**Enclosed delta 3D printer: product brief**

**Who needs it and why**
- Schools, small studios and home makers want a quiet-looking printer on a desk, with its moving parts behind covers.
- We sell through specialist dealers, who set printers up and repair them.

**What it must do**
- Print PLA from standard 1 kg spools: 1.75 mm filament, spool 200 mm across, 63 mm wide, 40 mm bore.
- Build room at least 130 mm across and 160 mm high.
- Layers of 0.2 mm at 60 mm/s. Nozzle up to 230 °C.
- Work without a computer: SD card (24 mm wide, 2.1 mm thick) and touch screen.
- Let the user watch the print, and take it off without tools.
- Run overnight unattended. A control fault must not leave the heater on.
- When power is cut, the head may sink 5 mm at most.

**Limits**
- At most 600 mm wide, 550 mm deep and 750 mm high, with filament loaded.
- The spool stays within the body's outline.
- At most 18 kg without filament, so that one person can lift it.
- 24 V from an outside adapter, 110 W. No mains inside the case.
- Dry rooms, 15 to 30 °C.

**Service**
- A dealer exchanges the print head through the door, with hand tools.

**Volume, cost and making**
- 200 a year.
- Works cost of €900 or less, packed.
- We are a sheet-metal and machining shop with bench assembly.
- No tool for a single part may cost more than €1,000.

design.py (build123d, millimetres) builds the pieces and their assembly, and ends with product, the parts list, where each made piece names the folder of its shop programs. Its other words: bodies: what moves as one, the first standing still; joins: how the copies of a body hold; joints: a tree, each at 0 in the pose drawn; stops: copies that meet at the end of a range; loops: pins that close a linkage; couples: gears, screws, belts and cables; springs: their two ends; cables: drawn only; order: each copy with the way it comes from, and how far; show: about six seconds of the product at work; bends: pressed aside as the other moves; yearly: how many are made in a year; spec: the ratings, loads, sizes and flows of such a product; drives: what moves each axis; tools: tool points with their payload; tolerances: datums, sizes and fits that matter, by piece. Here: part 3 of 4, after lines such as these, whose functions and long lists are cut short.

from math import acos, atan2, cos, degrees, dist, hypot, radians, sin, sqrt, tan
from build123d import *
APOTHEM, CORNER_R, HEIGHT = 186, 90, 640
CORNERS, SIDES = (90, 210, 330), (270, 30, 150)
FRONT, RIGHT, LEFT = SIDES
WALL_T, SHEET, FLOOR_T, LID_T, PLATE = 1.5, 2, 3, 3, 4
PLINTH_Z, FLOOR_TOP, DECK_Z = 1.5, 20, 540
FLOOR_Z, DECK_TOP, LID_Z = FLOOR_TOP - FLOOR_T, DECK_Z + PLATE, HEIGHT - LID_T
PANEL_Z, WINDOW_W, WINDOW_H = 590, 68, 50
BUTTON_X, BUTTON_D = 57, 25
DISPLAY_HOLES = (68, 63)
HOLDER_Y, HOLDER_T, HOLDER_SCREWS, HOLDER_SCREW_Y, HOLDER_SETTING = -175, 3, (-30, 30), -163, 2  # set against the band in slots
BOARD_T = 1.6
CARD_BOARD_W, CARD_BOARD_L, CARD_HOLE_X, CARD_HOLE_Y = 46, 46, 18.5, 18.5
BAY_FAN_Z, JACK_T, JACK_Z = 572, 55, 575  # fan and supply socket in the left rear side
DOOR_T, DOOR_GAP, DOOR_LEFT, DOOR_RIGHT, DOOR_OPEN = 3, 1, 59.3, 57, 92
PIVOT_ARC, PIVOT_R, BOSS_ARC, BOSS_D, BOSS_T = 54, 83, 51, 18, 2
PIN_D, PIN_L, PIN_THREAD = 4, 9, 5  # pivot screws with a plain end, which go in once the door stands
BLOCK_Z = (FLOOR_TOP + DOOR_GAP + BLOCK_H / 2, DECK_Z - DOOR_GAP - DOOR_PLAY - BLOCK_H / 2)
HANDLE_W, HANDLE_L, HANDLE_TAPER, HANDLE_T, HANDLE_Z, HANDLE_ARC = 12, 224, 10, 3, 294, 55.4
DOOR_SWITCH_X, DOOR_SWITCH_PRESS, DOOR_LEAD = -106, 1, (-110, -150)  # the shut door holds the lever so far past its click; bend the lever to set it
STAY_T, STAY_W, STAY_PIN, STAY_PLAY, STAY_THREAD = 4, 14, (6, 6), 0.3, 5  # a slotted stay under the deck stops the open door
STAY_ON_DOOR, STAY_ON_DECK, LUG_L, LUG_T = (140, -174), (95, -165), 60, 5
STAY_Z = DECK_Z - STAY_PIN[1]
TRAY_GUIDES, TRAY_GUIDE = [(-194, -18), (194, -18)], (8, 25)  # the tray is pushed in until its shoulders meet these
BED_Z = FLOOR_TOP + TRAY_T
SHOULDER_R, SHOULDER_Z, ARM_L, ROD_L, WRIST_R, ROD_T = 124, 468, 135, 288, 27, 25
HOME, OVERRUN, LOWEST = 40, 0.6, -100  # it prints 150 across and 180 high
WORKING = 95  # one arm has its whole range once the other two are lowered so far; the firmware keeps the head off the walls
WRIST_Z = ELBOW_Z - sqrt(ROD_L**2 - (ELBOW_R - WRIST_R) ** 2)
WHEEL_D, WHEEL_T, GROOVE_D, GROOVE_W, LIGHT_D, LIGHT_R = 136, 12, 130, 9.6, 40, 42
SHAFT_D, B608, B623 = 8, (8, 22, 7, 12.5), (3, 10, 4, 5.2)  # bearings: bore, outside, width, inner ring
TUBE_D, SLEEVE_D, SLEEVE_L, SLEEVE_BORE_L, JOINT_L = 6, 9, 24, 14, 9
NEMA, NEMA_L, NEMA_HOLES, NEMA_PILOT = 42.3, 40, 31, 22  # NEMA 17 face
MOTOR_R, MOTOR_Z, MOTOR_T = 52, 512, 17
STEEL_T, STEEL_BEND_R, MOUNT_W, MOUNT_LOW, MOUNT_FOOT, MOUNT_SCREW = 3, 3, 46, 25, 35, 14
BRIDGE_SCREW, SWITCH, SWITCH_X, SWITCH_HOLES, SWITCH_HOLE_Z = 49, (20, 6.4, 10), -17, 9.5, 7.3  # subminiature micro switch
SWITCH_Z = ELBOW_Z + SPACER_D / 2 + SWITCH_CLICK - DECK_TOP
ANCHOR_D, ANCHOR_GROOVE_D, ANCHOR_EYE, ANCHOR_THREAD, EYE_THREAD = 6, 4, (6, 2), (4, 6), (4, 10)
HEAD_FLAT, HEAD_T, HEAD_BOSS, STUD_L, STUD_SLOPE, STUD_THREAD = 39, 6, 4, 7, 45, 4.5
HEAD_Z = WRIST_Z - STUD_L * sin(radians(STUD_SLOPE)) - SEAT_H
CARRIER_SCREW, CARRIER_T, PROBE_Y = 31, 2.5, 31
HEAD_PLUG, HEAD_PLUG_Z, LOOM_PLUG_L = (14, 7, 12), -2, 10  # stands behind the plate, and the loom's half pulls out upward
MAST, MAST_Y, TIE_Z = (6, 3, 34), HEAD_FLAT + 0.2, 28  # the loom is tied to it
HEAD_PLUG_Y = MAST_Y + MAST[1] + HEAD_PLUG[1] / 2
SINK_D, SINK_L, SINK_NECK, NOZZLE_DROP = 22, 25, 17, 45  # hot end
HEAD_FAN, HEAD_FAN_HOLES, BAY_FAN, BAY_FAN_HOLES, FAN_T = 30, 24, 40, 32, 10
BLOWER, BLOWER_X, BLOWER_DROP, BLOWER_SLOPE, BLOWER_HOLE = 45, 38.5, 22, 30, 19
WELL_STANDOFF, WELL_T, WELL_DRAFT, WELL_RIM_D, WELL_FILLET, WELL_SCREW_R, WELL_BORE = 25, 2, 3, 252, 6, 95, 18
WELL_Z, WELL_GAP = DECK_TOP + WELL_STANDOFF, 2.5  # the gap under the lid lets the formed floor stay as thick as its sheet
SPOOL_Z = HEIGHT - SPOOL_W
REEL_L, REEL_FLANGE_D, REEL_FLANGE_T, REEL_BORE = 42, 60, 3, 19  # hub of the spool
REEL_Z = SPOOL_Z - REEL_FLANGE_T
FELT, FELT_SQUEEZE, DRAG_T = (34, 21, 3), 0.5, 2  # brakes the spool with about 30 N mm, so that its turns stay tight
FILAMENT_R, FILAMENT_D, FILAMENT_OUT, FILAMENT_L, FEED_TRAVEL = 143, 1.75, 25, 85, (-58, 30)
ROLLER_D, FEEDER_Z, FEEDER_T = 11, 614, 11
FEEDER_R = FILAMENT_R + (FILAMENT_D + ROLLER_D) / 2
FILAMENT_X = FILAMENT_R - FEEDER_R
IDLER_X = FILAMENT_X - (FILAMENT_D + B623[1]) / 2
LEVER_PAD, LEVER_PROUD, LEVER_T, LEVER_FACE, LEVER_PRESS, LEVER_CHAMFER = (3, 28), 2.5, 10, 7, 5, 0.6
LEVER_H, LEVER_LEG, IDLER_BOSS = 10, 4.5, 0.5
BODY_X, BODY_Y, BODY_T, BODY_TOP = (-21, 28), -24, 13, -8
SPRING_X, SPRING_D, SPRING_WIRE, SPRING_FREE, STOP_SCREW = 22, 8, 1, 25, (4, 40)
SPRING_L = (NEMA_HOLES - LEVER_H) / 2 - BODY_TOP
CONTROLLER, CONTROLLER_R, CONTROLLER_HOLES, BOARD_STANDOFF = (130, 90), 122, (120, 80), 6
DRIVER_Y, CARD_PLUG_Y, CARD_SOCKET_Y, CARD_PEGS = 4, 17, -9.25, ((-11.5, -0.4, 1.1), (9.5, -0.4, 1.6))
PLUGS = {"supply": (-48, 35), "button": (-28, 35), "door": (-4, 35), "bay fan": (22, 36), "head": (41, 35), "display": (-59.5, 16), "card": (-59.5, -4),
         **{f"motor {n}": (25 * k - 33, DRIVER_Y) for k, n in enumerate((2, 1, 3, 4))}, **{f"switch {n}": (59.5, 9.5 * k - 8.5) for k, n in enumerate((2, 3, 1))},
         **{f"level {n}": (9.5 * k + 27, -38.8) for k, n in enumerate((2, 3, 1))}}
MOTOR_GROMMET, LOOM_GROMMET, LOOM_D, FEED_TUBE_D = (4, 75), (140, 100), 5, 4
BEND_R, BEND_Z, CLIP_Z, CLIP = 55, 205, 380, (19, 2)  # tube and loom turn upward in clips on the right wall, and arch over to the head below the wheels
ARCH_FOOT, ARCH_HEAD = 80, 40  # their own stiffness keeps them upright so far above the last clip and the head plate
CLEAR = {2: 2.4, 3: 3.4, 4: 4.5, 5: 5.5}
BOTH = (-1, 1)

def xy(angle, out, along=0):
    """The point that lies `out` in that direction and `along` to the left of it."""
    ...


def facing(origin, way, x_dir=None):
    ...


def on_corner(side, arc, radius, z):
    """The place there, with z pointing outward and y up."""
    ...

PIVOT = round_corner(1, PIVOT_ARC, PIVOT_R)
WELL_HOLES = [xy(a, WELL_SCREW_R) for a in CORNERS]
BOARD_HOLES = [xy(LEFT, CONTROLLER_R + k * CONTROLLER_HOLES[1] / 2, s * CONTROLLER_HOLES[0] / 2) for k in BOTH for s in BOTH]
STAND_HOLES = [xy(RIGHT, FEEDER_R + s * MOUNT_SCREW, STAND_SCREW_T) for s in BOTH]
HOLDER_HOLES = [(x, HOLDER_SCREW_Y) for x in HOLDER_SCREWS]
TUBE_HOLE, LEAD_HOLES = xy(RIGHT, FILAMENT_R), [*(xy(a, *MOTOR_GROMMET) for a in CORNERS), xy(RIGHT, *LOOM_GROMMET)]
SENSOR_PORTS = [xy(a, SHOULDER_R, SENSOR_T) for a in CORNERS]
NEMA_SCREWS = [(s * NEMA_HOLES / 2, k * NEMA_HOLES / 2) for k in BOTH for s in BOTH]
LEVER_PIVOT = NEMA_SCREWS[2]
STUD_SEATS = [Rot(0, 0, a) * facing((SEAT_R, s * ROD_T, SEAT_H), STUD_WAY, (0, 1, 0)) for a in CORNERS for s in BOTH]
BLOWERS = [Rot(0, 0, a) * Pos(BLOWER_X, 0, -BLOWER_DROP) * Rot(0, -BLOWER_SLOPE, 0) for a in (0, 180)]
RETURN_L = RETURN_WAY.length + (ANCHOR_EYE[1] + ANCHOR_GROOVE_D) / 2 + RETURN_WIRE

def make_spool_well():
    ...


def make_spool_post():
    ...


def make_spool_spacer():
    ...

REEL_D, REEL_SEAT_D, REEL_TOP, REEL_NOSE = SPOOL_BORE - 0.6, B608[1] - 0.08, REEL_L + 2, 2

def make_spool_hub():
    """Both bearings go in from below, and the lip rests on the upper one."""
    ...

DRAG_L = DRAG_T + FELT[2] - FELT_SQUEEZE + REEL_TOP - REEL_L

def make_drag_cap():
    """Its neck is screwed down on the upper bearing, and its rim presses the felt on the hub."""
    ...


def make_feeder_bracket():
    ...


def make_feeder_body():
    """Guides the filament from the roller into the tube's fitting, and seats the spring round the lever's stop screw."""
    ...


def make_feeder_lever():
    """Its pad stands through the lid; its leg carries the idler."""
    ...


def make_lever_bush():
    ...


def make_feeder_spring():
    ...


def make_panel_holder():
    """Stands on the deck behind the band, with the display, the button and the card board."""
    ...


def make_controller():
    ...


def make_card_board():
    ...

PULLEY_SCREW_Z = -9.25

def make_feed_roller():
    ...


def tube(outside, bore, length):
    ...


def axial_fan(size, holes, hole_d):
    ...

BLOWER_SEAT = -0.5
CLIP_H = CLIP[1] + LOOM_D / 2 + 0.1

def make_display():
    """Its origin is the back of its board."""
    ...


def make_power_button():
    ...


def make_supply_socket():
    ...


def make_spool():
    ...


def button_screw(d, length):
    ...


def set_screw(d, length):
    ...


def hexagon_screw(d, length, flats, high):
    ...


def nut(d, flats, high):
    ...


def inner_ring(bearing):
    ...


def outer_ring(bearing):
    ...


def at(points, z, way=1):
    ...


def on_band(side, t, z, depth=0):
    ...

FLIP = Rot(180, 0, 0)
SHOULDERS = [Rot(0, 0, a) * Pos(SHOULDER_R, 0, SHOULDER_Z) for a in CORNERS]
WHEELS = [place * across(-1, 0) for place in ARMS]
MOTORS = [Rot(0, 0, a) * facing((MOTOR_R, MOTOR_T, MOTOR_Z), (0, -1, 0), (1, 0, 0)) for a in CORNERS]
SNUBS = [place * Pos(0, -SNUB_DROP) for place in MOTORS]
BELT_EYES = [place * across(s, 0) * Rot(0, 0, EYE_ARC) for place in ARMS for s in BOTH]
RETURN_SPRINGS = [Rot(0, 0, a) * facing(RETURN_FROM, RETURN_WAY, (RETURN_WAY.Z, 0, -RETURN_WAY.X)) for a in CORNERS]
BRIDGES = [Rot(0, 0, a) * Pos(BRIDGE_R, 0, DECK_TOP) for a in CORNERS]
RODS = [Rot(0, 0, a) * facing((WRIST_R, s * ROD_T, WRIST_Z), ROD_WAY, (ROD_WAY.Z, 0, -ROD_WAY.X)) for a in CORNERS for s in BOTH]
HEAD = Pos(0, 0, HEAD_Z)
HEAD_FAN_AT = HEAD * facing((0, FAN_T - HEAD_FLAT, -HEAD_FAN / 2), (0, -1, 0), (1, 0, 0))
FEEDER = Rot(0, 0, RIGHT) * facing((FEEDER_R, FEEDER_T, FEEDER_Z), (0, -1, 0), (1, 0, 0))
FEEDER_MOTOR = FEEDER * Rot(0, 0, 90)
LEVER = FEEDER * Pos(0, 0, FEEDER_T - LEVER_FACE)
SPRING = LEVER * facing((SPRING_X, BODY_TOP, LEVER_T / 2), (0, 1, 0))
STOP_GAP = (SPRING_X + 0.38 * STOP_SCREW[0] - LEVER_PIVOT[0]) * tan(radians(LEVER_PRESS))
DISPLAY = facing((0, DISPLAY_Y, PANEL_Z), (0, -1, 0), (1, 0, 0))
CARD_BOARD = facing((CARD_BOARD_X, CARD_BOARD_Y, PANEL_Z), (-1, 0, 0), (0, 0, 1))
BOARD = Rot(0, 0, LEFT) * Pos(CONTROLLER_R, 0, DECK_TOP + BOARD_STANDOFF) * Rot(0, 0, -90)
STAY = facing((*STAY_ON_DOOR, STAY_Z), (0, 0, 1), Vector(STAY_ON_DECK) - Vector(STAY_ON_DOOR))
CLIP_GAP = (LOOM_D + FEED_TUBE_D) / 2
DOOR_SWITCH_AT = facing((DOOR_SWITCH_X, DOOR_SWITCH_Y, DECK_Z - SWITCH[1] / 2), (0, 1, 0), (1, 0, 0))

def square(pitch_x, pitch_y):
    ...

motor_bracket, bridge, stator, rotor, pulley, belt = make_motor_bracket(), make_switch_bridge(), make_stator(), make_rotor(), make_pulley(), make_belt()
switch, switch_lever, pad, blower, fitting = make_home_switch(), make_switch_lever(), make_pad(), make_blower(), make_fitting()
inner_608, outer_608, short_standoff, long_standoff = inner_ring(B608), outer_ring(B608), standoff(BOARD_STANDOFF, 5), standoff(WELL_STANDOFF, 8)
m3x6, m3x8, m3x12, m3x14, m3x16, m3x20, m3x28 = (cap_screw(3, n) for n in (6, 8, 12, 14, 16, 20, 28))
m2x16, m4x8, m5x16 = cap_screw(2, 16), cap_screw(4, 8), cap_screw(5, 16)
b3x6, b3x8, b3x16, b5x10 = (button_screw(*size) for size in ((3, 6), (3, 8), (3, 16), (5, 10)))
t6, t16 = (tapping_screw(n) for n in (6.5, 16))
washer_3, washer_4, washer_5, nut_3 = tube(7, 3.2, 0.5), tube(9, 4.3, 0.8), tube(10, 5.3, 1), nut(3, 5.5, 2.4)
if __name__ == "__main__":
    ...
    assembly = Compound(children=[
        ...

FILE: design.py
        HEAD_FAN_AT * axial_fan(HEAD_FAN, HEAD_FAN_HOLES, 2.4),  # Sink fan-1
        *[HEAD_FAN_AT * Pos(0, 0, FAN_T) * p * t16 for p in square(HEAD_FAN_HOLES, HEAD_FAN_HOLES)],  # Sink fan screw
        *[HEAD * p * blower for p in BLOWERS],  # Part blower
        *[HEAD * p * Pos(BLOWER_HOLE, s * BLOWER_HOLE, BLOWER_SEAT) * FLIP * t16 for p in BLOWERS for s in BOTH],  # Blower screw

        FEEDER * make_feeder_bracket(),  # Feeder bracket-1
        *[p * washer_4 for p in at(STAND_HOLES, DECK_TOP + STEEL_T)],  # Stand washer
        *[p * m4x8 for p in at(STAND_HOLES, DECK_TOP + STEEL_T + 0.8)],  # Stand screw
        FEEDER_MOTOR * stator,  # Feeder motor-1
        FEEDER_MOTOR * rotor,  # Feeder motor rotor-1
        FEEDER_MOTOR * Pos(0, 0, FEEDER_T) * make_feed_roller(),  # Feed roller-1
        FEEDER_MOTOR * facing((5, 0, FEEDER_T - 4.75), (1, 0, 0)) * set_screw(3, 3),  # Roller set screw-1
        FEEDER * Pos(0, 0, STEEL_T) * make_feeder_body(),  # Feeder body-1
        *[FEEDER * Pos(*hole, STEEL_T + BODY_T) * m3x20 for hole in NEMA_SCREWS[:3]],  # Feeder screw
        FEEDER * facing((FILAMENT_X, BODY_Y, FEEDER_T), (0, -1, 0)) * fitting,  # Tube fitting-2
        SPRING * Pos(0, 0, SPRING_L - STOP_GAP - STOP_SCREW[1]) * FLIP * hexagon_screw(*STOP_SCREW, 7, 2.8),  # Stop screw-1
        SPRING * Pos(0, 0, BODY_Y - BODY_TOP) * FLIP * nut(4, 7, 3.2),  # Stop nut-1
        SPRING * make_feeder_spring(),  # Feeder spring-1
        LEVER * make_feeder_lever(),  # Feeder lever-1
        FEEDER * Pos(*LEVER_PIVOT, STEEL_T) * washer_5,  # Lever washer-1
        FEEDER * Pos(*LEVER_PIVOT, STEEL_T) * make_lever_bush(),  # Lever bush-1
        LEVER * Pos(IDLER_X, 0, LEVER_LEG + IDLER_BOSS) * inner_ring(B623),  # Idler inner ring-1
        LEVER * Pos(IDLER_X, 0, LEVER_LEG + IDLER_BOSS) * outer_ring(B623),  # Idler outer ring-1
        LEVER * Pos(IDLER_X, 0, LEVER_LEG + IDLER_BOSS + B623[2]) * m3x8,  # Idler screw-1
        Pos(*xy(RIGHT, FILAMENT_R), HEIGHT + FILAMENT_OUT - FILAMENT_L) * tube(FILAMENT_D, 0, FILAMENT_L),  # Filament-1

        *[p * long_standoff for p in at(WELL_HOLES, DECK_TOP)],  # Well standoff
        Pos(0, 0, WELL_Z) * make_spool_well(),  # Spool well-1
        *[p * washer_3 for p in at(WELL_HOLES, WELL_Z + WELL_T)],  # Well washer
        *[p * b3x8 for p in at(WELL_HOLES, WELL_Z + WELL_T + 0.5)],  # Well screw
        Pos(0, 0, DECK_TOP) * make_spool_post(),  # Spool post-1
        Pos(0, 0, DECK_Z) * FLIP * b5x10,  # Spool post screw-1
        Pos(0, 0, REEL_Z + REEL_L + DRAG_L) * FLIP * make_drag_cap(),  # Drag cap-1
        Pos(0, 0, REEL_Z + REEL_TOP - FELT_SQUEEZE) * tube(*FELT),  # Drag felt-1
        Pos(0, 0, REEL_Z + REEL_L + DRAG_L) * button_screw(5, 16),  # Drag screw-1
        Pos(0, 0, REEL_Z + B608[2]) * make_spool_spacer(),  # Spool spacer-1
        Pos(0, 0, REEL_Z) * make_spool_hub(),  # Spool hub-1
        *[Pos(0, 0, REEL_Z + z) * inner_608 for z in (0, REEL_L - B608[2])],  # Spool bearing inner ring
        *[Pos(0, 0, REEL_Z + z) * outer_608 for z in (0, REEL_L - B608[2])],  # Spool bearing outer ring
        Pos(0, 0, SPOOL_Z) * make_spool(),  # Spool-1

        *[p * short_standoff for p in at(BOARD_HOLES, DECK_TOP)],  # Board standoff
        BOARD * make_controller(),  # Controller-1
        *[p * b3x6 for p in at(BOARD_HOLES, DECK_TOP + BOARD_STANDOFF + BOARD_T)],  # Board screw
        Pos(0, 0, DECK_TOP) * make_panel_holder(),  # Panel holder-1
        *[p * m3x8 for p in at(HOLDER_HOLES, DECK_TOP + PLATE)],  # Holder screw
        DISPLAY * make_display(),  # Display-1
        *[DISPLAY * Pos(0, 0, BOARD_T) * p * t6 for p in square(*DISPLAY_HOLES)],  # Display screw
        CARD_BOARD * make_card_board(),  # Card board-1
        *[CARD_BOARD * Pos(s * CARD_HOLE_X, CARD_HOLE_Y, BOARD_T) * t6 for s in BOTH],  # Card board screw
        on_band(FRONT, BUTTON_X, PANEL_Z, SHEET + 0.2) * make_power_button(),  # Power button-1

        on_band(FRONT, BUTTON_X, PANEL_Z, APOTHEM + HOLDER_Y + HOLDER_T + 3) * nut(22, 25, 3),  # Button nut-1
        on_band(LEFT, JACK_T, JACK_Z) * make_supply_socket(),  # Supply socket-1
        on_band(LEFT, JACK_T, JACK_Z, SHEET + 4) * nut(8, 13, 4),  # Socket nut-1
        on_band(LEFT, 0, BAY_FAN_Z, SHEET + FAN_T) * axial_fan(BAY_FAN, BAY_FAN_HOLES, CLEAR[3]),  # Bay fan-1
        *[on_band(LEFT, 0, BAY_FAN_Z) * p * b3x16 for p in square(BAY_FAN_HOLES, BAY_FAN_HOLES)],  # Bay fan screw
        *[on_band(LEFT, 0, BAY_FAN_Z, SHEET + FAN_T + 2.4) * p * nut_3 for p in square(BAY_FAN_HOLES, BAY_FAN_HOLES)],  # Bay fan nut
    ])


# ---------------------------------------------------------------- the product
def copies(name, count, group=0):
    """The names of `count` copies; `group` counts such sets from 0."""
    return [f"{name}-{group * count + k + 1}" for k in range(count)]


def point(place, *local):
    return list((place * Pos(*local)).position)


def way(place, *local):
    return list((place * Pos(*local)).position - place.position)


def toward(angle, out=1, along=0, z=0):
    return [*xy(angle, out, along), z]


def put(names, direction, travel):
    return {"put": [names] if isinstance(names, str) else names, "from": list(direction), "travel": travel}


def first(*names):
    return {"put": list(names)}


def made(name, material, finish, **more):
    return {name: {"folder": name.lower().replace(" ", "_"), "material": material, "finish": finish, **more}}


def bought(what, *names, **more):
    return {name: {"bought": what, **more} for name in names}


def thread(male, d, pitch, start, end):
    return {"male": male, "d": d, "pitch": pitch, "from": list(start), "to": list(end)}


ABOVE, BELOW = (0, 0, 1), (0, 0, -1)
BAR, BENT, BLACK, BLACK_STEEL = "aluminium 6061-T6", "aluminium 5052-H32", "black paint", "blackened steel"
GREY, DARK, JET = (f"{colour} anodised aluminium" for colour in ("#77777a", "#4a4a4d", "black"))
MOTOR_THREADS = [thread(False, 3, 0.5, (*p, 0), (*p, -4.5)) for p in NEMA_SCREWS]
ARM_MOTOR = "NEMA 17 stepper motor, 0.9 degree, 0.4 N m, 1.5 A"
FEEDER_STEPPER = "NEMA 17 stepper motor, 1.8 degree, 0.4 N m, 1.5 A"
HOT_END = "hot end with 24 V 40 W heater, 100 k thermistor and 0.4 nozzle"
DOOR_SWITCH = "subminiature micro switch with 32 mm lever, 5 A at 24 V DC"
ROD_END, WRIST_JOINT = (f"{joint}, M4 shank, with a preloaded PTFE liner and no play" for joint in ("rod end, 3 mm bore", "axial ball joint, M3 stud"))
HOME_SWITCH, HEAD_CONNECTOR = "subminiature micro switch with 32 mm lever, 1 A", "keyed and latching wire-to-wire connector, 12 ways, 2 mm pitch, 3 A"

# Every screw on an arm, a rod, a rotor, the head or the feeder goes in with medium thread locker, unless it goes into plastic.
pieces = {
    **made("Floor", BENT, BLACK), **made("Plinth", BENT, BLACK), **made("Side wall", BENT, BLACK), **made("Top band", BENT, BLACK),
    **made("Upright", "aluminium 6063-T6", DARK), **made("Deck", BAR, JET), **made("Lid post", BAR, "aluminium"), **made("Lid", BENT, GREY),
    **made("Door", "acrylic", "#0c0c0e clear"), **made("Door handle", "acrylic", "#2a2a2c plastic"), **made("Pivot block", "PA12", "black plastic"),
    **made("Pivot boss", BAR, GREY), **made("Door catch", "PA12", "black plastic"), **made("Striker", "stainless steel 430", BLACK),
    **made("Door stay", BAR, JET), **made("Stay lug", "acrylic", "black plastic"),
    **made("Bed tray", "acrylic", "black plastic"), **made("Print sheet", "stainless steel 430", BLACK),
    **made("Shoulder bracket", BAR, GREY), **made("Bearing cap", BAR, GREY), **made("Shoulder shaft", "stainless steel 303", "stainless steel"),
    **made("Wheel", BAR, "aluminium"), **made("Wheel hub", BAR, JET), **made("Arm plate", BAR, JET), **made("Elbow spacer", BAR, JET),
    **made("Elbow cone", BAR, JET), **made("Rod sleeve", BAR, DARK), **made("Level vane", "stainless steel 430", BLACK), **made("Return spring", "spring steel", BLACK_STEEL),
    **made("Motor bracket", "mild steel S235", BLACK_STEEL), **made("Switch bridge", "PA12", "black plastic"),
    **made("Head plate", BAR, DARK, threads=[thread(False, 8, 1, (0, PROBE_Y, 0), (0, PROBE_Y, HEAD_T))]), **made("Fan carrier", "PA12", "#3c3c3e plastic"),
    **made("Feeder bracket", "mild steel S235", BLACK_STEEL), **made("Feeder body", BAR, "aluminium"), **made("Feeder lever", BAR, "aluminium"),
    **made("Lever bush", "brass C360", "brass"), **made("Feeder spring", "stainless steel 304", "stainless steel"),
    **made("Spool well", "ABS", "black plastic"), **made("Spool post", "stainless steel 303", "stainless steel"), **made("Spool hub", "acetal (POM)", "black plastic"), **made("Spool spacer", BAR, "aluminium"),
    **made("Drag cap", BAR, JET), **made("Panel holder", "PA12", "black plastic"), **made("Controller", "FR4", "green"), **made("Card board", "FR4", "green"),

    **bought(ARM_MOTOR, "Arm motor", finish="#3c3c3e paint", material="steel", grams=230, threads=MOTOR_THREADS),
    **bought(ARM_MOTOR, "Arm motor rotor", finish="steel", material="steel", grams=60),
    **bought(FEEDER_STEPPER, "Feeder motor", finish="#3c3c3e paint", material="steel", grams=230, threads=MOTOR_THREADS),
    **bought(FEEDER_STEPPER, "Feeder motor rotor", finish="steel", material="steel", grams=60),
    **bought("GT2 pulley, 20 teeth, 5 mm bore, for 9 mm belt", "Pulley", finish="aluminium", material="aluminium", grams=7, threads=[thread(False, 3, 0.5, (8, 0, PULLEY_SCREW_Z), (2.5, 0, PULLEY_SCREW_Z))]),
    **bought("GT2 toothed belt, 9 mm wide, glass cord", "Belt", finish="black rubber", material="rubber", grams=6),
    **bought("end of the GT2 belt, folded to an eye in a crimp sleeve", "Belt eye", finish="black rubber", material="rubber", grams=1),
    **bought("round standoff M3 x 12, 6 across, tapped through", "Belt pin", finish="stainless steel", material="stainless steel", grams=2, threads=[thread(False, 3, 0.5, (0, 0, 0), (0, 0, WHEEL_T))]),
    **bought("spacer 4.2 x 6 x 9", "Snub spacer", finish="steel", material="steel", grams=1), **bought("spacer 4.2 x 6 x 2", "Snub collar", finish="steel", material="steel", grams=0.2),
    **bought("grooved spring anchor 6 x 22, M4", "Wheel anchor", finish=BLACK_STEEL, material="steel", grams=5, threads=[thread(True, 4, 0.7, (0, 0, 0), (0, 0, -ANCHOR_THREAD[1]))]),
    **bought("spring anchor with eye 6 x 21, M4", "Deck anchor", finish=BLACK_STEEL, material="steel", grams=4.5, threads=[thread(True, 4, 0.7, (0, 0, 0), (0, 0, -EYE_THREAD[1]))]),
    **bought("slotted optical switch, 3 mm slot, 5 V 20 mA, open collector", "Level sensor", finish="black plastic", material="PC", grams=2),
    **bought("toothed feed roller 11 mm, 5 mm bore", "Feed roller", finish="brass", material="brass", grams=6, threads=[thread(False, 3, 0.5, (5.5, 0, -4.75), (2.5, 0, -4.75))]),
    **bought("carbon tube 6 x 4, 248 long", "Rod tube", finish="black plastic", material="carbon fibre", grams=6),
    **bought(ROD_END, "Rod end", finish="steel", material="steel", grams=3.5, threads=[thread(True, 4, 0.7, (0, 0, JOINT_L), (0, 0, JOINT_L + 8))]),
    **bought(ROD_END, "Rod end ball", finish="chrome", material="steel", grams=1.2),
    **bought(WRIST_JOINT, "Wrist socket", finish="#55555a paint", material="steel", grams=4, threads=[thread(True, 4, 0.7, (0, 0, JOINT_L), (0, 0, JOINT_L + 8))]),
    **bought(WRIST_JOINT, "Wrist stud", finish="chrome", material="steel", grams=2, threads=[thread(True, 3, 0.5, (0, 0, 0), (0, 0, -STUD_THREAD))]),
    **bought(HOT_END, "Heat sink", finish="aluminium", material="aluminium", grams=16, threads=[thread(True, 12, 1.5, (0, 0, 6), (0, 0, SINK_NECK)), thread(False, 6, 1, (0, 0, SINK_NECK), (0, 0, SINK_NECK - 6))]),
    **bought(HOT_END, "Heater block", finish=BLACK, material="aluminium", grams=9),
    **bought(HOT_END, "Heater cartridge", finish="steel", material="steel", grams=3),
    **bought(HOT_END, "Thermistor", finish="copper", material="copper", grams=1),
    **bought(HOT_END, "Nozzle", finish="brass", material="brass", grams=1),
    **bought("push fitting M6 for 4 mm tube", "Tube fitting", finish="#55555a paint", material="brass", grams=4, threads=[thread(True, 6, 1, (0, 0, 0), (0, 0, -4.5))]),
    **bought("inductive proximity sensor M8, 4 mm range, NPN, 24 V", "Bed probe", finish=BLACK_STEEL, material="brass", grams=14, threads=[thread(True, 8, 1, (0, 0, 5), (0, 0, 50))]),
    **bought("fan 30 x 10, 24 V 1.2 W", "Sink fan", finish="#3c3c3e plastic", material="PBT", grams=8),
    **bought("blower fan 45 x 10, 24 V 2 W", "Part blower", finish="#3c3c3e plastic", material="PBT", grams=15),
    **bought("fan 40 x 10, 24 V 1.5 W", "Bay fan", finish="black plastic", material="PBT", grams=14),
    **bought(HOME_SWITCH, "Home switch", finish="black plastic", material="PBT", grams=1.6),
    **bought(HOME_SWITCH, "Switch lever", finish="stainless steel", material="stainless steel", grams=0.3, flexible=True),
    **bought(DOOR_SWITCH, "Door switch", finish="black plastic", material="PBT", grams=1.6),
    **bought(DOOR_SWITCH, "Door switch lever", finish="stainless steel", material="stainless steel", grams=0.3, flexible=True),
    **bought("touch display 3.2 inch, serial, 5 V 1 W", "Display", finish="#14161c plastic", material="glass", grams=48),
    **bought("latching push button switch 22 mm, 24 V 10 A", "Power button", finish=BLACK, material="aluminium", grams=24, threads=[thread(True, 22, 1, (0, 0, 0), (0, 0, -18))]),
    **bought("panel nut M22 x 1", "Button nut", finish="steel", material="brass", grams=4, threads=[thread(False, 22, 1, (0, 0, 0), (0, 0, 3))]),
    **bought("JACK 5.5x2.1", "Supply socket"),
    **bought("spool of 1.75 mm filament, 200 x 63, 1 kg", "Spool", finish="#77777a plastic", inside="black plastic", material="PS", grams=1200, prop=True),
    **bought("filament 1.75 mm", "Filament", finish="black plastic", material="PLA", grams=0.3),
    **bought("rubber foot 30 x 17 with steel washer", "Foot", finish="black rubber", material="rubber", grams=13),
    **bought("pivot screw M5 x 3 with plain end 4 x 9", "Pivot pin", finish="stainless steel", material="stainless steel", grams=2.7, threads=[thread(True, PIN_THREAD, 0.8, (0, 0, 0), (0, 0, -FLOOR_T))]),
    **bought("shoulder screw 6 x 6, M5 x 4", "Stay screw", finish=BLACK_STEEL, material="steel", grams=4.5, threads=[thread(True, STAY_THREAD, 0.8, (0, 0, 0), (0, 0, -STAY_T))]),
    **bought("locating pin 8 x 10 with 60 degree point, tapped M3", "Tray pin", finish=BLACK_STEEL, material="steel", grams=2.5, threads=[thread(False, 3, 0.5, (0, 0, 0), (0, 0, 6.5))]),
    **bought("round nylon standoff M3 x 25, 8 across, tapped through", "Tray guide", finish="black plastic", material="PA6", grams=1.3, threads=[thread(False, 3, 0.5, (0, 0, 0), (0, 0, TRAY_GUIDE[1]))]),
    **bought("felt washer 34 x 21 x 3, self-adhesive", "Drag felt", finish="black felt", material="felt", grams=0.4),
    **bought("shim ring DIN 988, 16 x 22 x 0.5", "Bearing shim", finish="steel", material="steel", grams=0.7),
    **bought(HEAD_CONNECTOR, "Head plug", "Loom plug", finish="black plastic", material="PA6", grams=1),
    **bought("cable tie 2.5 x 100", "Loom tie", finish="black plastic", material="PA6", grams=0.1, flexible=True),
    **bought("self-adhesive cable clip 19 x 19, locking", "Wall clip", finish="black plastic", material="PA6", grams=1.4),
    **bought("cable grommet 8 x 12 x 4", "Grommet", finish="black rubber", material="rubber", grams=1),
    **bought("cable grommet 18 x 22 x 4", "Wide grommet", finish="black rubber", material="rubber", grams=1.5),
    **bought("hexagon standoff M3 x 6, male-female", "Board standoff", finish="brass", material="brass", grams=1, threads=[thread(True, 3, 0.5, (0, 0, 0), (0, 0, -6)), thread(False, 3, 0.5, (0, 0, BOARD_STANDOFF), (0, 0, BOARD_STANDOFF - 5))]),
    **bought("hexagon standoff M3 x 25, male-female", "Well standoff", finish="brass", material="brass", grams=5, threads=[thread(True, 3, 0.5, (0, 0, 0), (0, 0, -6)), thread(False, 3, 0.5, (0, 0, WELL_STANDOFF), (0, 0, WELL_STANDOFF - 8))]),
    **bought("BEARING 608", "Shoulder bearing inner ring", "Shoulder bearing outer ring", "Spool bearing inner ring", "Spool bearing outer ring"),
    **bought("BEARING 623", "Idler inner ring", "Idler outer ring"), **bought("BEARING 624", "Snub bearing inner ring", "Snub bearing outer ring"),
    **bought("MAGNET 10x3", "Bed magnet"), **bought("MAGNET 8x3", "Catch magnet", "Tray magnet"), **bought("FOOT 8x3", "Stop pad"), **bought("INSERT M3x6", "Pivot insert"),
    **bought("ISO2338 3x10", "Bracket dowel"), **bought("ISO2338 3x20", "Wheel dowel"),
    **bought("ISO4762 M2x10", "Door switch screw", finish=BLACK_STEEL), **bought("ISO4762 M2x16", "Switch screw", finish=BLACK_STEEL), **bought("ISO4762 M3x6", "Motor screw", finish=BLACK_STEEL),
    **bought("ISO4762 M3x8", "Bridge screw", "Carrier screw", "Idler screw", "Holder screw", "Pin screw", finish=BLACK_STEEL),
    **bought("ISO4762 M3x12", "Upright screw", "Hub screw", finish=BLACK_STEEL), **bought("ISO4762 M3x14", "Vane screw", finish=BLACK_STEEL),
    **bought("ISO4762 M3x16", "Catch screw", finish=BLACK_STEEL), **bought("ISO4762 M3x20", "Feeder screw", finish=BLACK_STEEL),
    **bought("ISO4762 M3x28", "Elbow screw", finish=BLACK_STEEL), **bought("ISO4762 M4x8", "Tension screw", "Stand screw", finish=BLACK_STEEL),
    **bought("ISO4762 M5x16", "Bracket screw", finish=BLACK_STEEL),
    **bought("ISO7380 M3x6", "Wall screw", "Board screw", "Sensor screw", finish=BLACK_STEEL),
    **bought("ISO7380 M3x8", "Band screw", "Cap screw", "Pivot screw", "Well screw", "Belt pin screw", finish=BLACK_STEEL),
    **bought("ISO7380 M3x16", "Bay fan screw", finish=BLACK_STEEL), **bought("ISO7380 M5x16", "Drag screw", finish=BLACK_STEEL),
    **bought("ISO10642 M3x12", "Foot screw", finish=BLACK_STEEL), **bought("ISO7380 M5x10", "Thread-locked shaft screw", "Spool post screw", finish=BLACK_STEEL),
    **bought("ISO10642 M3x10", "Post screw", "Lid screw", "Boss screw", finish=BLACK_STEEL), **bought("ISO10642 M4x30", "Snub screw", finish=BLACK_STEEL),
    **bought("ISO4026 M3x5", "Pulley set screw"), **bought("ISO4026 M3x3", "Roller set screw"), **bought("ISO4017 M4x40", "Stop screw"),
    **bought("TAPPING 2.2x6.5", "Display screw", "Card board screw"),
    **bought("TAPPING 2.2x16", "Blower screw", "Sink fan screw", finish=BLACK_STEEL),
    **bought("ISO7089 M2", "Switch washer"), **bought("ISO7089 M3", "Well washer", "Pivot washer", finish=BLACK_STEEL),
    **bought("ISO7089 M4", "Tension washer", "Stand washer"), **bought("ISO7089 M5", "Shaft washer", "Lever washer"),
    **bought("ISO4032 M2", "Switch nut"), **bought("ISO4032 M3", "Bay fan nut", "Foot nut"), **bought("ISO4032 M4", "Stop nut"), **bought("ISO10511 M4", "Snub nut", "Anchor nut"),
    **bought("ISO4035 M8x1", "Probe nut", "Socket nut", finish=BLACK_STEEL), **bought("ISO4035 M12x1.5", "Hot end nut", finish=BLACK_STEEL),
}

HOT_END_PARTS = ["Heat sink-1", "Heater block-1", "Heater cartridge-1", "Thermistor-1", "Nozzle-1"]
bodies = {
    "frame": [],
    "head": ["Head plate-1", *HOT_END_PARTS, "Hot end nut-1", "Tube fitting-1", "Bed probe-1", "Probe nut-1", "Fan carrier-1", "Head plug-1", "Loom plug-1", "Loom tie-1", "Sink fan-1", *copies("Wrist stud", 6),
             *copies("Carrier screw", 2), *copies("Sink fan screw", 4), *copies("Part blower", 2), *copies("Blower screw", 4)],
    "door": ["Door-1", "Door handle-1", "Pivot boss-1", "Striker-1", *copies("Pivot block", 2), *copies("Pivot insert", 2), "Boss screw-1", "Pivot washer-1", "Pivot screw-1", "Stay lug-1"],
    "stay": ["Door stay-1", "Stay screw-1"],
    "feeder rotor": ["Feeder motor rotor-1", "Feed roller-1", "Roller set screw-1"],
    "lever": ["Feeder lever-1", "Idler inner ring-1", "Idler screw-1"],
    "idler": ["Idler outer ring-1"],
    "filament": ["Filament-1"],
    "spool": ["Spool hub-1", "Spool-1", *copies("Spool bearing outer ring", 2)],
}
FEEDER_AXIS = way(FEEDER, 0, 0, 1)
joints = [
    {"name": "feeder", "type": "hinge", "on": "frame", "moves": "feeder rotor", "at": point(FEEDER, 0, 0, 0), "axis": FEEDER_AXIS},
    {"name": "feed", "type": "slide", "on": "frame", "moves": "filament", "at": point(FEEDER, FILAMENT_X, BODY_TOP, FEEDER_T), "axis": list(BELOW), "range": list(FEED_TRAVEL), "comes_out": True},
    # Without filament the lever closes 6 degrees further, until the idler meets the roller
    {"name": "lever", "type": "hinge", "on": "frame", "moves": "lever", "at": point(LEVER, *LEVER_PIVOT, LEVER_T / 2), "axis": way(FEEDER, 0, 0, -1), "range": [0, LEVER_PRESS]},
    {"name": "idler", "type": "hinge", "on": "lever", "moves": "idler", "at": point(FEEDER, IDLER_X, 0, FEEDER_T), "axis": FEEDER_AXIS},
    {"name": "spool", "type": "hinge", "on": "frame", "moves": "spool", "at": [0, 0, REEL_Z + REEL_L / 2], "axis": list(ABOVE), "holds_by": ["Drag felt-1", "Spool hub-1"]},
    {"name": "door", "type": "hinge", "on": "frame", "moves": "door", "at": [*PIVOT, BLOCK_Z[0]], "axis": list(ABOVE), "range": [0, DOOR_OPEN],
     "holds_by": ["Catch magnet-1", "Striker-1"]},
    {"name": "stay", "type": "hinge", "on": "door", "moves": "stay", "at": point(STAY, 0, 0, 0), "axis": list(ABOVE)},
]
joins = [
    ["Plinth-1", "Floor-1", "weld"],  # the strip is drawn tight round the floor and trimmed to it before its seam is closed; TIG stitches from below
    ["Side wall-1", "Upright-1", "glue"], ["Side wall-1", "Upright-3", "glue"], ["Side wall-2", "Upright-1", "glue"], ["Side wall-2", "Upright-2", "glue"],
    ["Door handle-1", "Door-1", "glue"], ["Striker-1", "Door-1", "glue"], ["Catch magnet-1", "Door catch-1", "glue"],
    ["Stay lug-1", "Door-1", "glue"], ["Head plug-1", "Fan carrier-1", "glue"], ["Loom tie-1", "Fan carrier-1", "tie"], ["Drag felt-1", "Drag cap-1", "glue"],
    *([clip, "Side wall-1", "glue"] for clip in copies("Wall clip", 3)),
    *(join for low, high in zip(copies("Tray magnet", 2), copies("Tray magnet", 2, 1)) for join in ([low, "Floor-1", "glue"], [high, "Bed tray-1", "glue"], [high, low, "magnet"])),
    *([f"Pivot insert-{n}", f"Pivot block-{n}", "press"] for n in (1, 2)),  # knurled, and melted in
    ["Bed tray-1", "Floor-1", "rests"], ["Spool-1", "Spool hub-1", "rests"],
    *([magnet, "Bed tray-1", "glue"] for magnet in copies("Bed magnet", 7)),
    *(["Print sheet-1", magnet, "magnet"] for magnet in copies("Bed magnet", 7)),
    *([ring, "Spool hub-1", "press"] for ring in copies("Spool bearing outer ring", 2)),
    *([ring, "Deck-1", "snap"] for ring in [*copies("Grommet", 2), *copies("Wide grommet", 4)]),
]
stops = [{"joint": "lever", "at": LEVER_PRESS, "between": ["Feeder lever-1", "Stop screw-1"]}, {"joint": "door", "at": 0, "between": ["Striker-1", "Door catch-1"]},
         {"joint": "door", "at": DOOR_OPEN, "between": ["Door stay-1", "Stay screw-2"]}]
loops = [{"between": ["stay", "frame"], "type": "slot", "along": way(STAY, 1, 0, 0), "at": [*STAY_ON_DECK, STAY_Z + STAY_T / 2], "axis": list(ABOVE)}]
springs = [{"copy": "Feeder spring-1", "from": ["frame", point(SPRING, 0, 0, 0)], "to": ["lever", point(SPRING, 0, 0, SPRING_L)]}]
drives, bends = [], [["Door switch lever-1", "Door-1"]]
couples = [{"follows": "feed", "drive": "feeder", "between": ["Filament-1", "Feed roller-1"], "friction": True}]
shoulder_groups, shoulder_steps, rod_groups, rod_steps, elbow_steps, switch_steps = [], [], [], [], [], []

for i, angle in enumerate(CORNERS):
    n, axis = i + 1, toward(angle, 0, 1)
    pair = lambda name: copies(name, 2, i)
    bodies[f"arm {n}"] = [f"Wheel-{n}", f"Shoulder shaft-{n}", f"Wheel dowel-{n}", f"Elbow spacer-{n}", f"Level vane-{n}", f"Wheel anchor-{n}",
                          *copies("Hub screw", 3, i), *copies("Vane screw", 3, i), *pair("Belt eye"), *pair("Belt pin"), *copies("Belt pin screw", 4, i),
                          *(c for name in ("Arm plate", "Wheel hub", "Elbow cone", "Rod end ball", "Elbow screw", "Shaft washer", "Thread-locked shaft screw", "Shoulder bearing inner ring") for c in pair(name))]
    bodies[f"rotor {n}"] = [f"Arm motor rotor-{n}", f"Pulley-{n}", f"Pulley set screw-{n}"]
    bodies[f"snub {n}"] = pair("Snub bearing outer ring")
    springs.append({"copy": f"Return spring-{n}", "from": ["frame", point(RETURN_SPRINGS[i], 0, 0, 0)], "to": [f"arm {n}", point(RETURN_SPRINGS[i], 0, 0, RETURN_L)]})
    # Pads end the range at the top, and the firmware at the bottom.
    joints += [{"name": f"shoulder {n}", "type": "hinge", "on": "frame", "moves": f"arm {n}", "at": point(SHOULDERS[i], 0, 0, 0), "axis": axis, "range": [-OVERRUN, HOME - LOWEST],
                "after": {f"shoulder {k}": WORKING for k in (1, 2, 3) if k != n}},
               {"name": f"motor {n}", "type": "hinge", "on": "frame", "moves": f"rotor {n}", "at": point(MOTORS[i], 0, 0, 0), "axis": axis},
               {"name": f"snub {n}", "type": "hinge", "on": "frame", "moves": f"snub {n}", "at": point(SNUBS[i], 0, 0, MOTOR_T), "axis": axis}]
    couples.append({"follows": f"motor {n}", "drive": f"shoulder {n}", "between": [f"Pulley-{n}", f"Wheel-{n}"], "belt": f"Belt-{n}"})
    drives.append({"joint": f"shoulder {n}", "by": [f"Arm motor-{n}", f"Arm motor rotor-{n}"], "rated": 2.7, "peak": 3.8, "speed": 120})
    stops.append({"joint": f"shoulder {n}", "at": -OVERRUN, "between": [pair("Arm plate")[0], pair("Stop pad")[0]]})
    bends.append([f"Switch lever-{n}", f"Elbow spacer-{n}"])  # the lever hinges on the switch and presses its plunger
    joins += [[pad, f"Switch bridge-{n}", "glue"] for pad in pair("Stop pad")]
    joins.append([f"Wheel dowel-{n}", f"Wheel-{n}", "press"])  # m6 in H7, and shut in by the hubs

    eye_steps = []  # the belt's upper end is pinned on the bench, and the lower one once the belt lies round the pulley
    steps = [first(f"Wheel-{n}"), put(f"Wheel dowel-{n}", axis, 25), put(f"Shoulder shaft-{n}", axis, 70)]
    for k, s in enumerate(BOTH):
        m, out = 2 * i + k + 1, toward(angle, 0, s)
        fixing = [put(copies("Hub screw", 3, i), out, 15)] if k else [put(f"Level vane-{n}", out, 50), put(copies("Vane screw", 3, i), out, 17), put(f"Wheel anchor-{n}", out, 10)]
        steps += [put(f"Arm plate-{m}", out, 50), put(f"Wheel hub-{m}", out, 50), *fixing, put(f"Elbow cone-{m}", out, 10)]
        shoulder_groups.append({"group": f"eye {m}", "steps": [first(f"Belt eye-{m}"), put(f"Belt pin-{m}", out, 14)]})
        eye_steps.append([put(f"@eye {m}", way(BELT_EYES[m - 1], 1, 0, 0), 18), *(put(name, toward(angle, 0, -s * side), 10) for name, side in zip(copies("Belt pin screw", 2, m - 1), BOTH))])
        joins += [[pin, f"Shoulder bracket-{m}", "press"] for pin in copies("Bracket dowel", 2, m - 1)]  # m6 in H7, standing in blind holes
        seat = [put([f"Shoulder bearing outer ring-{m}", f"Shoulder bearing inner ring-{m}"], out, 12)]
        if not k:
            seat = [put(pair("Bearing shim")[0], out, 12), *seat, put(pair("Bearing shim")[1], out, 5)]
        shoulder_groups.append({"group": f"bracket {m}", "steps": [
            first(f"Shoulder bracket-{m}"), put(copies("Bracket dowel", 2, m - 1), ABOVE, 10), *seat, put(f"Bearing cap-{m}", out, 5), put(copies("Cap screw", 2, m - 1), out, 10)]})

        bodies[f"rod {m}"] = [f"Rod tube-{m}", f"Rod end-{m}", f"Wrist socket-{m}", *copies("Rod sleeve", 2, m - 1)]
        joins += [[f"Rod tube-{m}", sleeve, "glue"] for sleeve in copies("Rod sleeve", 2, m - 1)]
        rod = RODS[m - 1]
        # The linkage sets the balls' angles: a rod end may lean 25 degrees, and a wrist socket 40; printing takes 15 and 26.
        joints.append({"name": f"elbow {m}", "type": "ball", "on": f"arm {n}", "moves": f"rod {m}", "at": point(rod, 0, 0, ROD_L), "axis": axis})
        if m == 1:
            joints.append({"name": "wrist", "type": "ball", "on": "rod 1", "moves": "head", "at": point(rod, 0, 0, 0), "axis": way(rod, 0, 0, 1)})
        else:
            loops.append({"between": [f"rod {m}", "head"], "type": "ball", "at": point(rod, 0, 0, 0), "axis": way(rod, 0, 0, 1)})
        # The joints are screwed into their sleeves first. All six rods are then bonded in one jig, which sets their balls to the same distance within 0.05.
        rod_groups += [{"group": f"foot {m}", "steps": [first(f"Rod sleeve-{2 * m - 1}"), put([f"Wrist socket-{m}", f"Wrist stud-{m}"], way(rod, 0, 0, -1), 12)]},
                       {"group": f"top {m}", "steps": [first(f"Rod sleeve-{2 * m}"), put([f"Rod end-{m}", f"Rod end ball-{m}"], way(rod, 0, 0, 1), 12)]},
                       {"group": f"rod {m}", "steps": [first(f"Rod tube-{m}"), put(f"@foot {m}", way(rod, 0, 0, -1), 20), put(f"@top {m}", way(rod, 0, 0, 1), 20)]}]
        rod_steps.append(put(f"@rod {m}", way(STUD_SEATS[m - 1], 0, 0, 1), 10))
        elbow_steps.append(put(f"Elbow screw-{m}", out, 30))
    for k, s in enumerate(BOTH):
        m, out = 2 * i + k + 1, toward(angle, 0, s)
        steps += [put(f"@bracket {m}", out, 15), put(f"Shaft washer-{m}", out, 6), put(f"Thread-locked shaft screw-{m}", out, 14)]
    inward, radial = toward(angle, 0, -1), way(WHEELS[i], 1, 0, 0)
    shoulder_groups += [
        {"group": f"shoulder {n}", "steps": steps + eye_steps[0]},
        {"group": f"mount {n}", "steps": [first(f"Motor bracket-{n}"), put(f"Snub screw-{n}", axis, 32), put(f"Snub spacer-{n}", inward, 30),
                                          *(put(list(rings), inward, 20) for rings in zip(pair("Snub bearing inner ring"), pair("Snub bearing outer ring"))),
                                          put(f"Snub collar-{n}", inward, 10), put(f"Snub nut-{n}", inward, 8)]},
        {"group": f"motor {n}", "steps": [first(f"Arm motor-{n}", f"Arm motor rotor-{n}"), put(f"@mount {n}", inward, 30), put(copies("Motor screw", 4, i), inward, 8),
                                          put(f"Pulley-{n}", inward, 25), put(f"Pulley set screw-{n}", toward(angle), 8)]},
        {"group": f"switch {n}", "steps": [first(f"Switch bridge-{n}"), put(pair("Stop pad"), BELOW, 5), put([f"Home switch-{n}", f"Switch lever-{n}"], toward(angle, -1), 40),
                                           put(pair("Switch screw"), inward, 18), put(pair("Switch washer"), axis, 5), put(pair("Switch nut"), axis, 5)]}]
    shoulder_steps += [put(f"@motor {n}", BELOW, 60), put(pair("Tension washer"), BELOW, 5), put(pair("Tension screw"), BELOW, 10), put(f"Deck anchor-{n}", BELOW, 14), put(f"Anchor nut-{n}", ABOVE, 8),
                       put(f"Level sensor-{n}", BELOW, 10), put(pair("Sensor screw"), BELOW, 8), put(f"@shoulder {n}", BELOW, 40), put(pair("Bracket screw"), ABOVE, 20),
                       {"put": [f"Belt-{n}"], "in_place": "wound"}, *eye_steps[1], {"put": [f"Return spring-{n}"], "in_place": "threaded"}, put(f"Elbow spacer-{n}", radial, 25)]
    switch_steps += [put(f"@switch {n}", ABOVE, 30), put(pair("Bridge screw"), ABOVE, 10)]
drives.append({"joint": "feeder", "by": ["Feeder motor-1", "Feeder motor rotor-1"], "rated": 0.28, "peak": 0.4, "speed": 520})

FORWARD, BOSS_WAY = toward(FRONT), way(on_corner(1, BOSS_ARC, CORNER_R, 0), 0, 0, 1)
order = [
    *shoulder_groups, *rod_groups,
    {"group": "head", "steps": [
        first("Head plate-1"), put("Bed probe-1", BELOW, 12), put("Probe nut-1", BELOW, 45), put("Fan carrier-1", BELOW, 50), put(copies("Carrier screw", 2), BELOW, 10),
        put(HOT_END_PARTS, BELOW, 50), put("Hot end nut-1", ABOVE, 10), put("Tube fitting-1", ABOVE, 8), put("Sink fan-1", FORWARD, 12), put(copies("Sink fan screw", 4), FORWARD, 18),
        *(step for k, place in enumerate(BLOWERS) for step in (put(f"Part blower-{k + 1}", way(place, 0, 0, -1), 15), put(copies("Blower screw", 2, k), way(place, 0, 0, -1), 15))),
        put("Head plug-1", (0, 1, 0), 15), *rod_steps]},
    {"group": "catch", "steps": [first("Door catch-1"), put("Catch magnet-1", FORWARD, 5)]},
    {"group": "lever", "steps": [first("Feeder lever-1"), put(["Idler inner ring-1", "Idler outer ring-1"], FEEDER_AXIS, 8), put("Idler screw-1", FEEDER_AXIS, 10)]},
    {"group": "lever stop", "steps": [first("Stop screw-1"), put("Stop nut-1", ABOVE, 39)]},
    {"group": "feeder body", "steps": [first("Feeder body-1"), put("@lever stop", BELOW, 37), put("Tube fitting-2", BELOW, 8), put("Feeder spring-1", ABOVE, 20)]},
    {"group": "deck", "steps": [
        first("Deck-1"), put([*copies("Grommet", 2), *copies("Wide grommet", 4)], ABOVE, 8), put(copies("Lid post", 6), ABOVE, 10), put(copies("Post screw", 6), BELOW, 12),
        put("Spool post-1", ABOVE, 10), put("Spool post screw-1", BELOW, 12), put("@catch", BELOW, 10), put(copies("Catch screw", 2), BELOW, 18),
        put(["Door switch-1", "Door switch lever-1"], BELOW, 12), put(copies("Door switch screw", 2), BELOW, 14),
        *shoulder_steps, put("@head", BELOW, 120), *elbow_steps, *switch_steps,
        put("Feeder bracket-1", ABOVE, 10), put(copies("Stand washer", 2), ABOVE, 5), put(copies("Stand screw", 2), ABOVE, 10), put(["Feeder motor-1", "Feeder motor rotor-1"], toward(RIGHT, 0, 1), 28),
        put("Feed roller-1", FEEDER_AXIS, 22), put("Roller set screw-1", ABOVE, 6), put("@feeder body", FEEDER_AXIS, 15), put(copies("Feeder screw", 2), FEEDER_AXIS, 22),
        put("Lever washer-1", FEEDER_AXIS, 5), put("@lever", FEEDER_AXIS, 20), put("Lever bush-1", FEEDER_AXIS, 14), put("Feeder screw-3", FEEDER_AXIS, 22),
        put(copies("Board standoff", 4) + copies("Well standoff", 3), ABOVE, 8), put("Controller-1", ABOVE, 10), put(copies("Board screw", 4), ABOVE, 8)]},
    {"group": "band", "steps": [
        first("Top band-1"), put("Supply socket-1", toward(LEFT), 15), put("Socket nut-1", toward(LEFT, -1), 14),
        put("Bay fan-1", toward(LEFT, -1), 10), put(copies("Bay fan screw", 4), toward(LEFT), 18), put(copies("Bay fan nut", 4), toward(LEFT, -1), 6)]},
    {"group": "panel", "steps": [
        first("Panel holder-1"), put("Display-1", FORWARD, 12), put(copies("Display screw", 4), FORWARD, 8), put("Card board-1", (-1, 0, 0), 5), put(copies("Card board screw", 2), (-1, 0, 0), 8),
        put("Power button-1", FORWARD, 40), put("Button nut-1", (0, 1, 0), 25)]},
    {"group": "spool hub", "steps": [
        first("Spool hub-1"), put(["Spool bearing inner ring-2", "Spool bearing outer ring-2"], BELOW, 45), put("Spool spacer-1", BELOW, 40), put(["Spool bearing inner ring-1", "Spool bearing outer ring-1"], BELOW, 10)]},
    {"group": "tray", "steps": [first("Bed tray-1"), put(copies("Bed magnet", 7), ABOVE, 6), put(copies("Tray magnet", 2, 1), BELOW, 6), put("Print sheet-1", ABOVE, 5)]},
    {"group": "drag", "steps": [first("Drag cap-1"), put("Drag felt-1", BELOW, 6)]},
    *({"group": f"pivot {n}", "steps": [first(f"Pivot block-{n}"), put(f"Pivot insert-{n}", BOSS_WAY, 8)]} for n in (1, 2)),
    {"group": "door", "steps": [
        first("Door-1"), put("Door handle-1", way(on_corner(-1, HANDLE_ARC, CORNER_R, 0), 0, 0, 1), 5), put(["Striker-1", "Stay lug-1"], (0, 1, 0), 5),
        *(put(f"@pivot {n}", [-v for v in BOSS_WAY], 10) for n in (1, 2)), put(["Pivot boss-1", "Pivot washer-1"], BOSS_WAY, 5), put(["Boss screw-1", "Pivot screw-1"], BOSS_WAY, 12),
        put("Door stay-1", ABOVE, 8), put("Stay screw-1", BELOW, 12)]},

    first("Floor-1"), put("Plinth-1", BELOW, 10), put(copies("Tray pin", 2) + copies("Tray magnet", 2), ABOVE, 8), put(copies("Pin screw", 2), BELOW, 22),
    put(copies("Foot screw", 3), ABOVE, 14), put(copies("Foot", 3), BELOW, 18), put(copies("Foot nut", 3), BELOW, 14),
    put(copies("Upright", 3), ABOVE, 10), put(copies("Upright screw", 6), BELOW, 25),
    put("Side wall-1", toward(RIGHT), 60), put("Side wall-2", toward(LEFT), 60), put(copies("Wall screw", 6), ABOVE, 8),
    put(copies("Tray guide", 2), ABOVE, 10), put(copies("Pin screw", 2, 1), BELOW, 22), put(copies("Wall clip", 3), toward(RIGHT, -1), 10),
    put("@deck", ABOVE, 260), put(copies("Upright screw", 6, 1), ABOVE, 14), {"put": copies("Wall screw", 6, 1), "path": [[0, 0, -330], [0, -450, 0]]},
    {"put": ["Loom plug-1"], "path": [[0, 0, 40], [0, 25, 0], [0, 0, -120], [0, -450, 0]]}, {"put": ["Loom tie-1"], "in_place": "tied"}, {"put": ["@tray"], "path": [[0, 0, 15], [0, -450, 0]]},
    put("@door", FORWARD, 70), put("Pivot pin-1", BELOW, 25), put("Pivot pin-2", ABOVE, 15),
    put("Stay screw-2", BELOW, 40),  # with the door swung open
    put("@band", ABOVE, 110), put(copies("Band screw", 2), toward(RIGHT), 10), put(copies("Band screw", 2, 1), toward(LEFT), 10),
    {"put": ["@panel"], "path": [[0, 4, 0], [0, 0, 100]]}, put(copies("Holder screw", 2), ABOVE, 10),
    put("Spool well-1", ABOVE, 80), put(copies("Well washer", 3), ABOVE, 5), put(copies("Well screw", 3), ABOVE, 8),
    put("@spool hub", ABOVE, 50), put("@drag", ABOVE, 8), put("Drag screw-1", ABOVE, 18),
    put("Lid-1", ABOVE, 15), put(copies("Lid screw", 6), ABOVE, 12), put("Spool-1", ABOVE, 70), put("Filament-1", ABOVE, 70),
]


def cable(d, finish, *stops, body="frame"):
    """A stop is a place, (place, way) or (place, way, body). Without a way the cable runs smoothly through it."""
    stops = [[*stop, body][:3] if len(stop) < 3 or isinstance(stop[2], str) else [stop, None, body] for stop in stops]
    places = [Vector(*stop[0]) for stop in stops]
    chords = [(b - a).normalized() for a, b in zip(places, places[1:])]
    return {"d": d, "finish": finish, "through": [[on, list(place), list((Vector(*ahead) if ahead else chords[k - 1] + chords[k]).normalized())] for k, (place, ahead, on) in enumerate(stops)]}


def from_plug(name, rise, across=0, along=0):
    """The first two stops of a lead that rises from its plug on the controller."""
    x, y = PLUGS[name]
    return [(point(BOARD, x + across, y + along, BOARD_T + z), ABOVE) for z in (0, rise)]


def raised(places, z):
    return [(x, y, h + z) for x, y, h in places]


def on_head(x, y, z):
    return point(HEAD, x, y, z)


def along_wall(inside):
    """Down the right wall, round a bend and up through the last clip, so far inside the tube's line. From there about 400 arch freely over to the head."""
    out, r = APOTHEM - WALL_T - CLIP_H, BEND_R - inside
    return [(toward(RIGHT, out, BEND_R + r, CLIP_Z + 6), BELOW), (toward(RIGHT, out, BEND_R + r, BEND_Z - 6), BELOW), (toward(RIGHT, out, BEND_R, BEND_Z - 6 - r), toward(RIGHT, 0, -1)),
            *((toward(RIGHT, out, inside, BEND_Z + z), ABOVE) for z in (-6, ARCH_FOOT))]


SHEATH, RED_WIRE, INWARD = "black rubber", "#a02020 plastic", toward(LEFT, -1)
UNDER_WELL = WELL_Z - 5
cables = []
# Motor leads run under the spool's well, and down through the deck's grommets
for i, (angle, bend) in enumerate(zip(CORNERS, ([], [(-20, -28, 563), (18, -54, 562)], [(-30, 50, 564), (22, 59, 562)]))):
    socket_at, hole = point(MOTORS[i], -NEMA / 2 - 1.5, 0, 5 - NEMA_L), xy(angle, *MOTOR_GROMMET)
    x, y = PLUGS[f"motor {i + 1}"]
    cables.append(cable(3, SHEATH, *from_plug(f"motor {i + 1}", 2), (point(BOARD, x, y - 12, UNDER_WELL - BOARD.position.Z), INWARD), (point(BOARD, x, -40, UNDER_WELL - BOARD.position.Z), INWARD),
                        *bend, ((*hole, DECK_TOP + 3), BELOW), ((*hole, DECK_Z - 3), BELOW), toward(angle, MOTOR_GROMMET[0] + 3, MOTOR_GROMMET[1] - 14, MOTOR_Z + 5), (socket_at, toward(angle))))
x, y = PLUGS["motor 4"]
cables.append(cable(3, SHEATH, *from_plug("motor 4", 2), (point(BOARD, x, y - 12, UNDER_WELL - BOARD.position.Z), INWARD), (-50, 78, 561), (-10, 68, 553), (45, 82, 553),
                    (toward(RIGHT, FEEDER_R - 22, 48, 553), toward(RIGHT)), (point(FEEDER_MOTOR, -NEMA / 2 - 14, 0, 5 - NEMA_L), ABOVE), (point(FEEDER_MOTOR, -NEMA / 2 - 1.5, 0, 5 - NEMA_L), ABOVE)))
# Home switches
SWITCH_WAYS = ([(-70, 135, 574), (-25, 175, 586)],
               [(-58, 95, 563), (-54, 60, 560), (-58, 5, 558), (-98, -28, 563), (-140, -72, 563), (-160, -90, 580)],
               [(-60, 112, 565), (-20, 80, 560), (40, 40, 556), (100, -30, 556), (140, -72, 558), (160, -90, 580)])
for i, places in enumerate(SWITCH_WAYS):
    for s in BOTH:
        tab = lambda z: point(BRIDGES[i], SWITCH_X + 8 * s, 0, SWITCH_Z + SWITCH[2] + z)
        cables.append(cable(1.2, SHEATH, *from_plug(f"switch {i + 1}", 6, along=1.25 * s), *raised(places, 0.8 * s), (tab(10 + 2 * s), BELOW), (tab(3), BELOW)))

# Level sensors
SENSOR_WAYS = ([(-18, 84, 552), (-8, 112, 558)], [(-36, 38, 550), (-54, -3, 550), (-88, -32, 555)], [(-14, 42, 550), (32, -2, 550), (66, -52, 554)])
for i, places in enumerate(SENSOR_WAYS):
    x, y = PLUGS[f"level {i + 1}"]
    cables.append(cable(2.5, SHEATH, *((point(BOARD, x, y - out, BOARD_T + 2.4), INWARD) for out in (0, 12)), *places, ((*SENSOR_PORTS[i], DECK_TOP + 8), BELOW), ((*SENSOR_PORTS[i], DECK_TOP + 1), BELOW)))
# Supply socket and power button
for s, colour in zip(BOTH, (SHEATH, RED_WIRE)):
    cables += [cable(2, colour, *from_plug("supply", 10, 2 * s), (point(on_band(LEFT, JACK_T, JACK_Z), -2 * s, 0, -13), toward(LEFT))),
               cable(2, RED_WIRE, *from_plug("button", 27, 2.75 * s), *raised([(-150, 5, 606), (-110, -90, 614), (-50, -129, 620), (5, -131, 616)], 1.3 * s),
                     (point(on_band(FRONT, BUTTON_X, PANEL_Z, SHEET + 0.2), 4 * s, 0, -54), (0.5, -0.3, -0.5)), (point(on_band(FRONT, BUTTON_X, PANEL_Z, SHEET + 0.2), 4 * s, 0, -34), FORWARD))]
# Door switch
for s in BOTH:
    cables.append(cable(1.8, RED_WIRE, *from_plug("door", 30, 3.96 * s), *((x + 1.2 * s, y, z) for x, y, z in [(-136, 25, 598), (-124, -40, 600), (-112, -88, 600), (-112, -125, 586)]),
                        *(((DOOR_LEAD[0] + 1.2 * s, DOOR_LEAD[1], z), BELOW) for z in (DECK_TOP + 3, DECK_Z - 3)), (point(DOOR_SWITCH_AT, 4 * s - 4, 0, SWITCH[2] + 3), FORWARD)))
# Bay fan, display, card ribbon, head loom and filament tube
cables += [
    *(cable(1.2, SHEATH, *from_plug("bay fan", 22, s), (point(on_band(LEFT, -11 - s, BAY_FAN_Z + 18, SHEET + FAN_T), 0, 0, 0), toward(LEFT))) for s in BOTH),
    cable(3, SHEATH, *from_plug("display", 10), (-148, -10, 580), (-132, -62, 576), (-90, -108, 572), (-35, -127, 576), (0, -152, 590), (point(DISPLAY, 0, 0, -7), FORWARD)),
    *(cable(1, "#9a9a9c plastic", *from_plug("card", 18, along=k), *raised([(-131, -28, 590), (-110, -82, 590), (-80, -130, 590)], k / 2),
            *((point(CARD_BOARD, k, CARD_PLUG_Y, BOARD_T + z), (1, 0, 0)) for z in (8, 0))) for k in range(-7, 8, 2)),
    cable(LOOM_D, SHEATH, *from_plug("head", 20), (-90, 122, 596), (-30, 142, 596), (40, 152, 592), ((*LEAD_HOLES[3], DECK_TOP + 12), BELOW), ((*LEAD_HOLES[3], DECK_Z - 5), BELOW), *along_wall(CLIP_GAP),
          *((on_head(0, MAST_Y + MAST[1] + LOOM_D / 2, z), BELOW, "head") for z in (ARCH_HEAD, HEAD_PLUG_Z + LOOM_PLUG_L))),
    cable(FEED_TUBE_D, "#1c1c20 plastic", (point(FEEDER, FILAMENT_X, BODY_Y - 2, FEEDER_T), BELOW), ((*TUBE_HOLE, DECK_Z - 3), BELOW), *along_wall(0),
          *((on_head(0, 0, z), BELOW, "head") for z in (ARCH_HEAD, SINK_NECK + 2))),
]


def from_head_plug(way, row):
    return on_head(2 * way - 5, HEAD_PLUG_Y + row, HEAD_PLUG_Z - HEAD_PLUG[2]), BELOW


# On the head: left blower, sink fan, heater, thermistor, right blower and probe
HEATER_Z, SENSOR_Z = 9.5 - NOZZLE_DROP, 9 - NOZZLE_DROP
for s in BOTH:
    head_leads = (
        (1.2, [on_head(-14, 45 + s, -23), on_head(-32, 38 + s, -24), (on_head(-BLOWER_X + s, BLOWER / 2, -BLOWER_DROP), FORWARD)]),
        (1.2, [on_head(-10, 41, -26 + s), on_head(-19, 26, -23 + s), on_head(-20, 10, -14 + s), (on_head(-20, -28, -7 + s), FORWARD), (on_head(-HEAD_FAN / 2, -34, -7 + s), (1, 0, 0))]),
        (1.5, [on_head(-7, 41, -30 + s), on_head(-14, 26, -32 + s), (on_head(-14, 14, HEATER_Z + s), FORWARD), (on_head(-8, 7.5, HEATER_Z + s), (1, 0, 0))]),
        (0.8, [on_head(-6, 41, -35 + s / 2), on_head(-14, 27, -37 + s / 2), on_head(-13, 10, -39.5 + s / 2), (on_head(-12.5, 0, SENSOR_Z - 1 + s / 2), FORWARD), (on_head(-8, -4.5, SENSOR_Z + s / 2), (1, 0, 0))]),
        (1.2, [on_head(12, 45, -27 + s), on_head(32, 38, -24 + s), (on_head(BLOWER_X + s, BLOWER / 2, -BLOWER_DROP), FORWARD)]))
    cables += [cable(d, SHEATH, from_head_plug(way, s), *stops, body="head") for way, (d, stops) in enumerate(head_leads)]
cables.append(cable(2.5, SHEATH, from_head_plug(5, 0), (on_head(12.5, HEAD_PLUG_Y, -21.5), (1, 0, 0)), (on_head(20, HEAD_PLUG_Y, -14), ABOVE), on_head(14, 43, 8),
                    (on_head(6, 37, 17), (-1, -1, 0)), (on_head(0, PROBE_Y, 7), BELOW), body="head"))


def nozzle_at(x, y, height):
    """The shoulders' angles from home that bring the nozzle to that point over the bed."""
    move = {}
    for n, angle in enumerate(CORNERS, 1):
        out, along = xy(-angle, x, y)
        out, z = out + WRIST_R - SHOULDER_R, BED_Z + height + NOZZLE_DROP + WRIST_Z - HEAD_Z - SHOULDER_Z
        reach = hypot(out, z)
        spread = acos((ARM_L**2 + reach**2 + along**2 - ROD_L**2) / (2 * ARM_L * reach))
        move[f"shoulder {n}"] = round(HOME - degrees(atan2(z, out) + spread), 2)
    return move


RING_R, RING_Z, LAYER_H = 70, 1, 0.2
LAYERS = [(*xy(turn * a, RING_R), RING_Z + n * LAYER_H) for n, turn in enumerate((1, -1)) for a in range(24, 361, 24)]
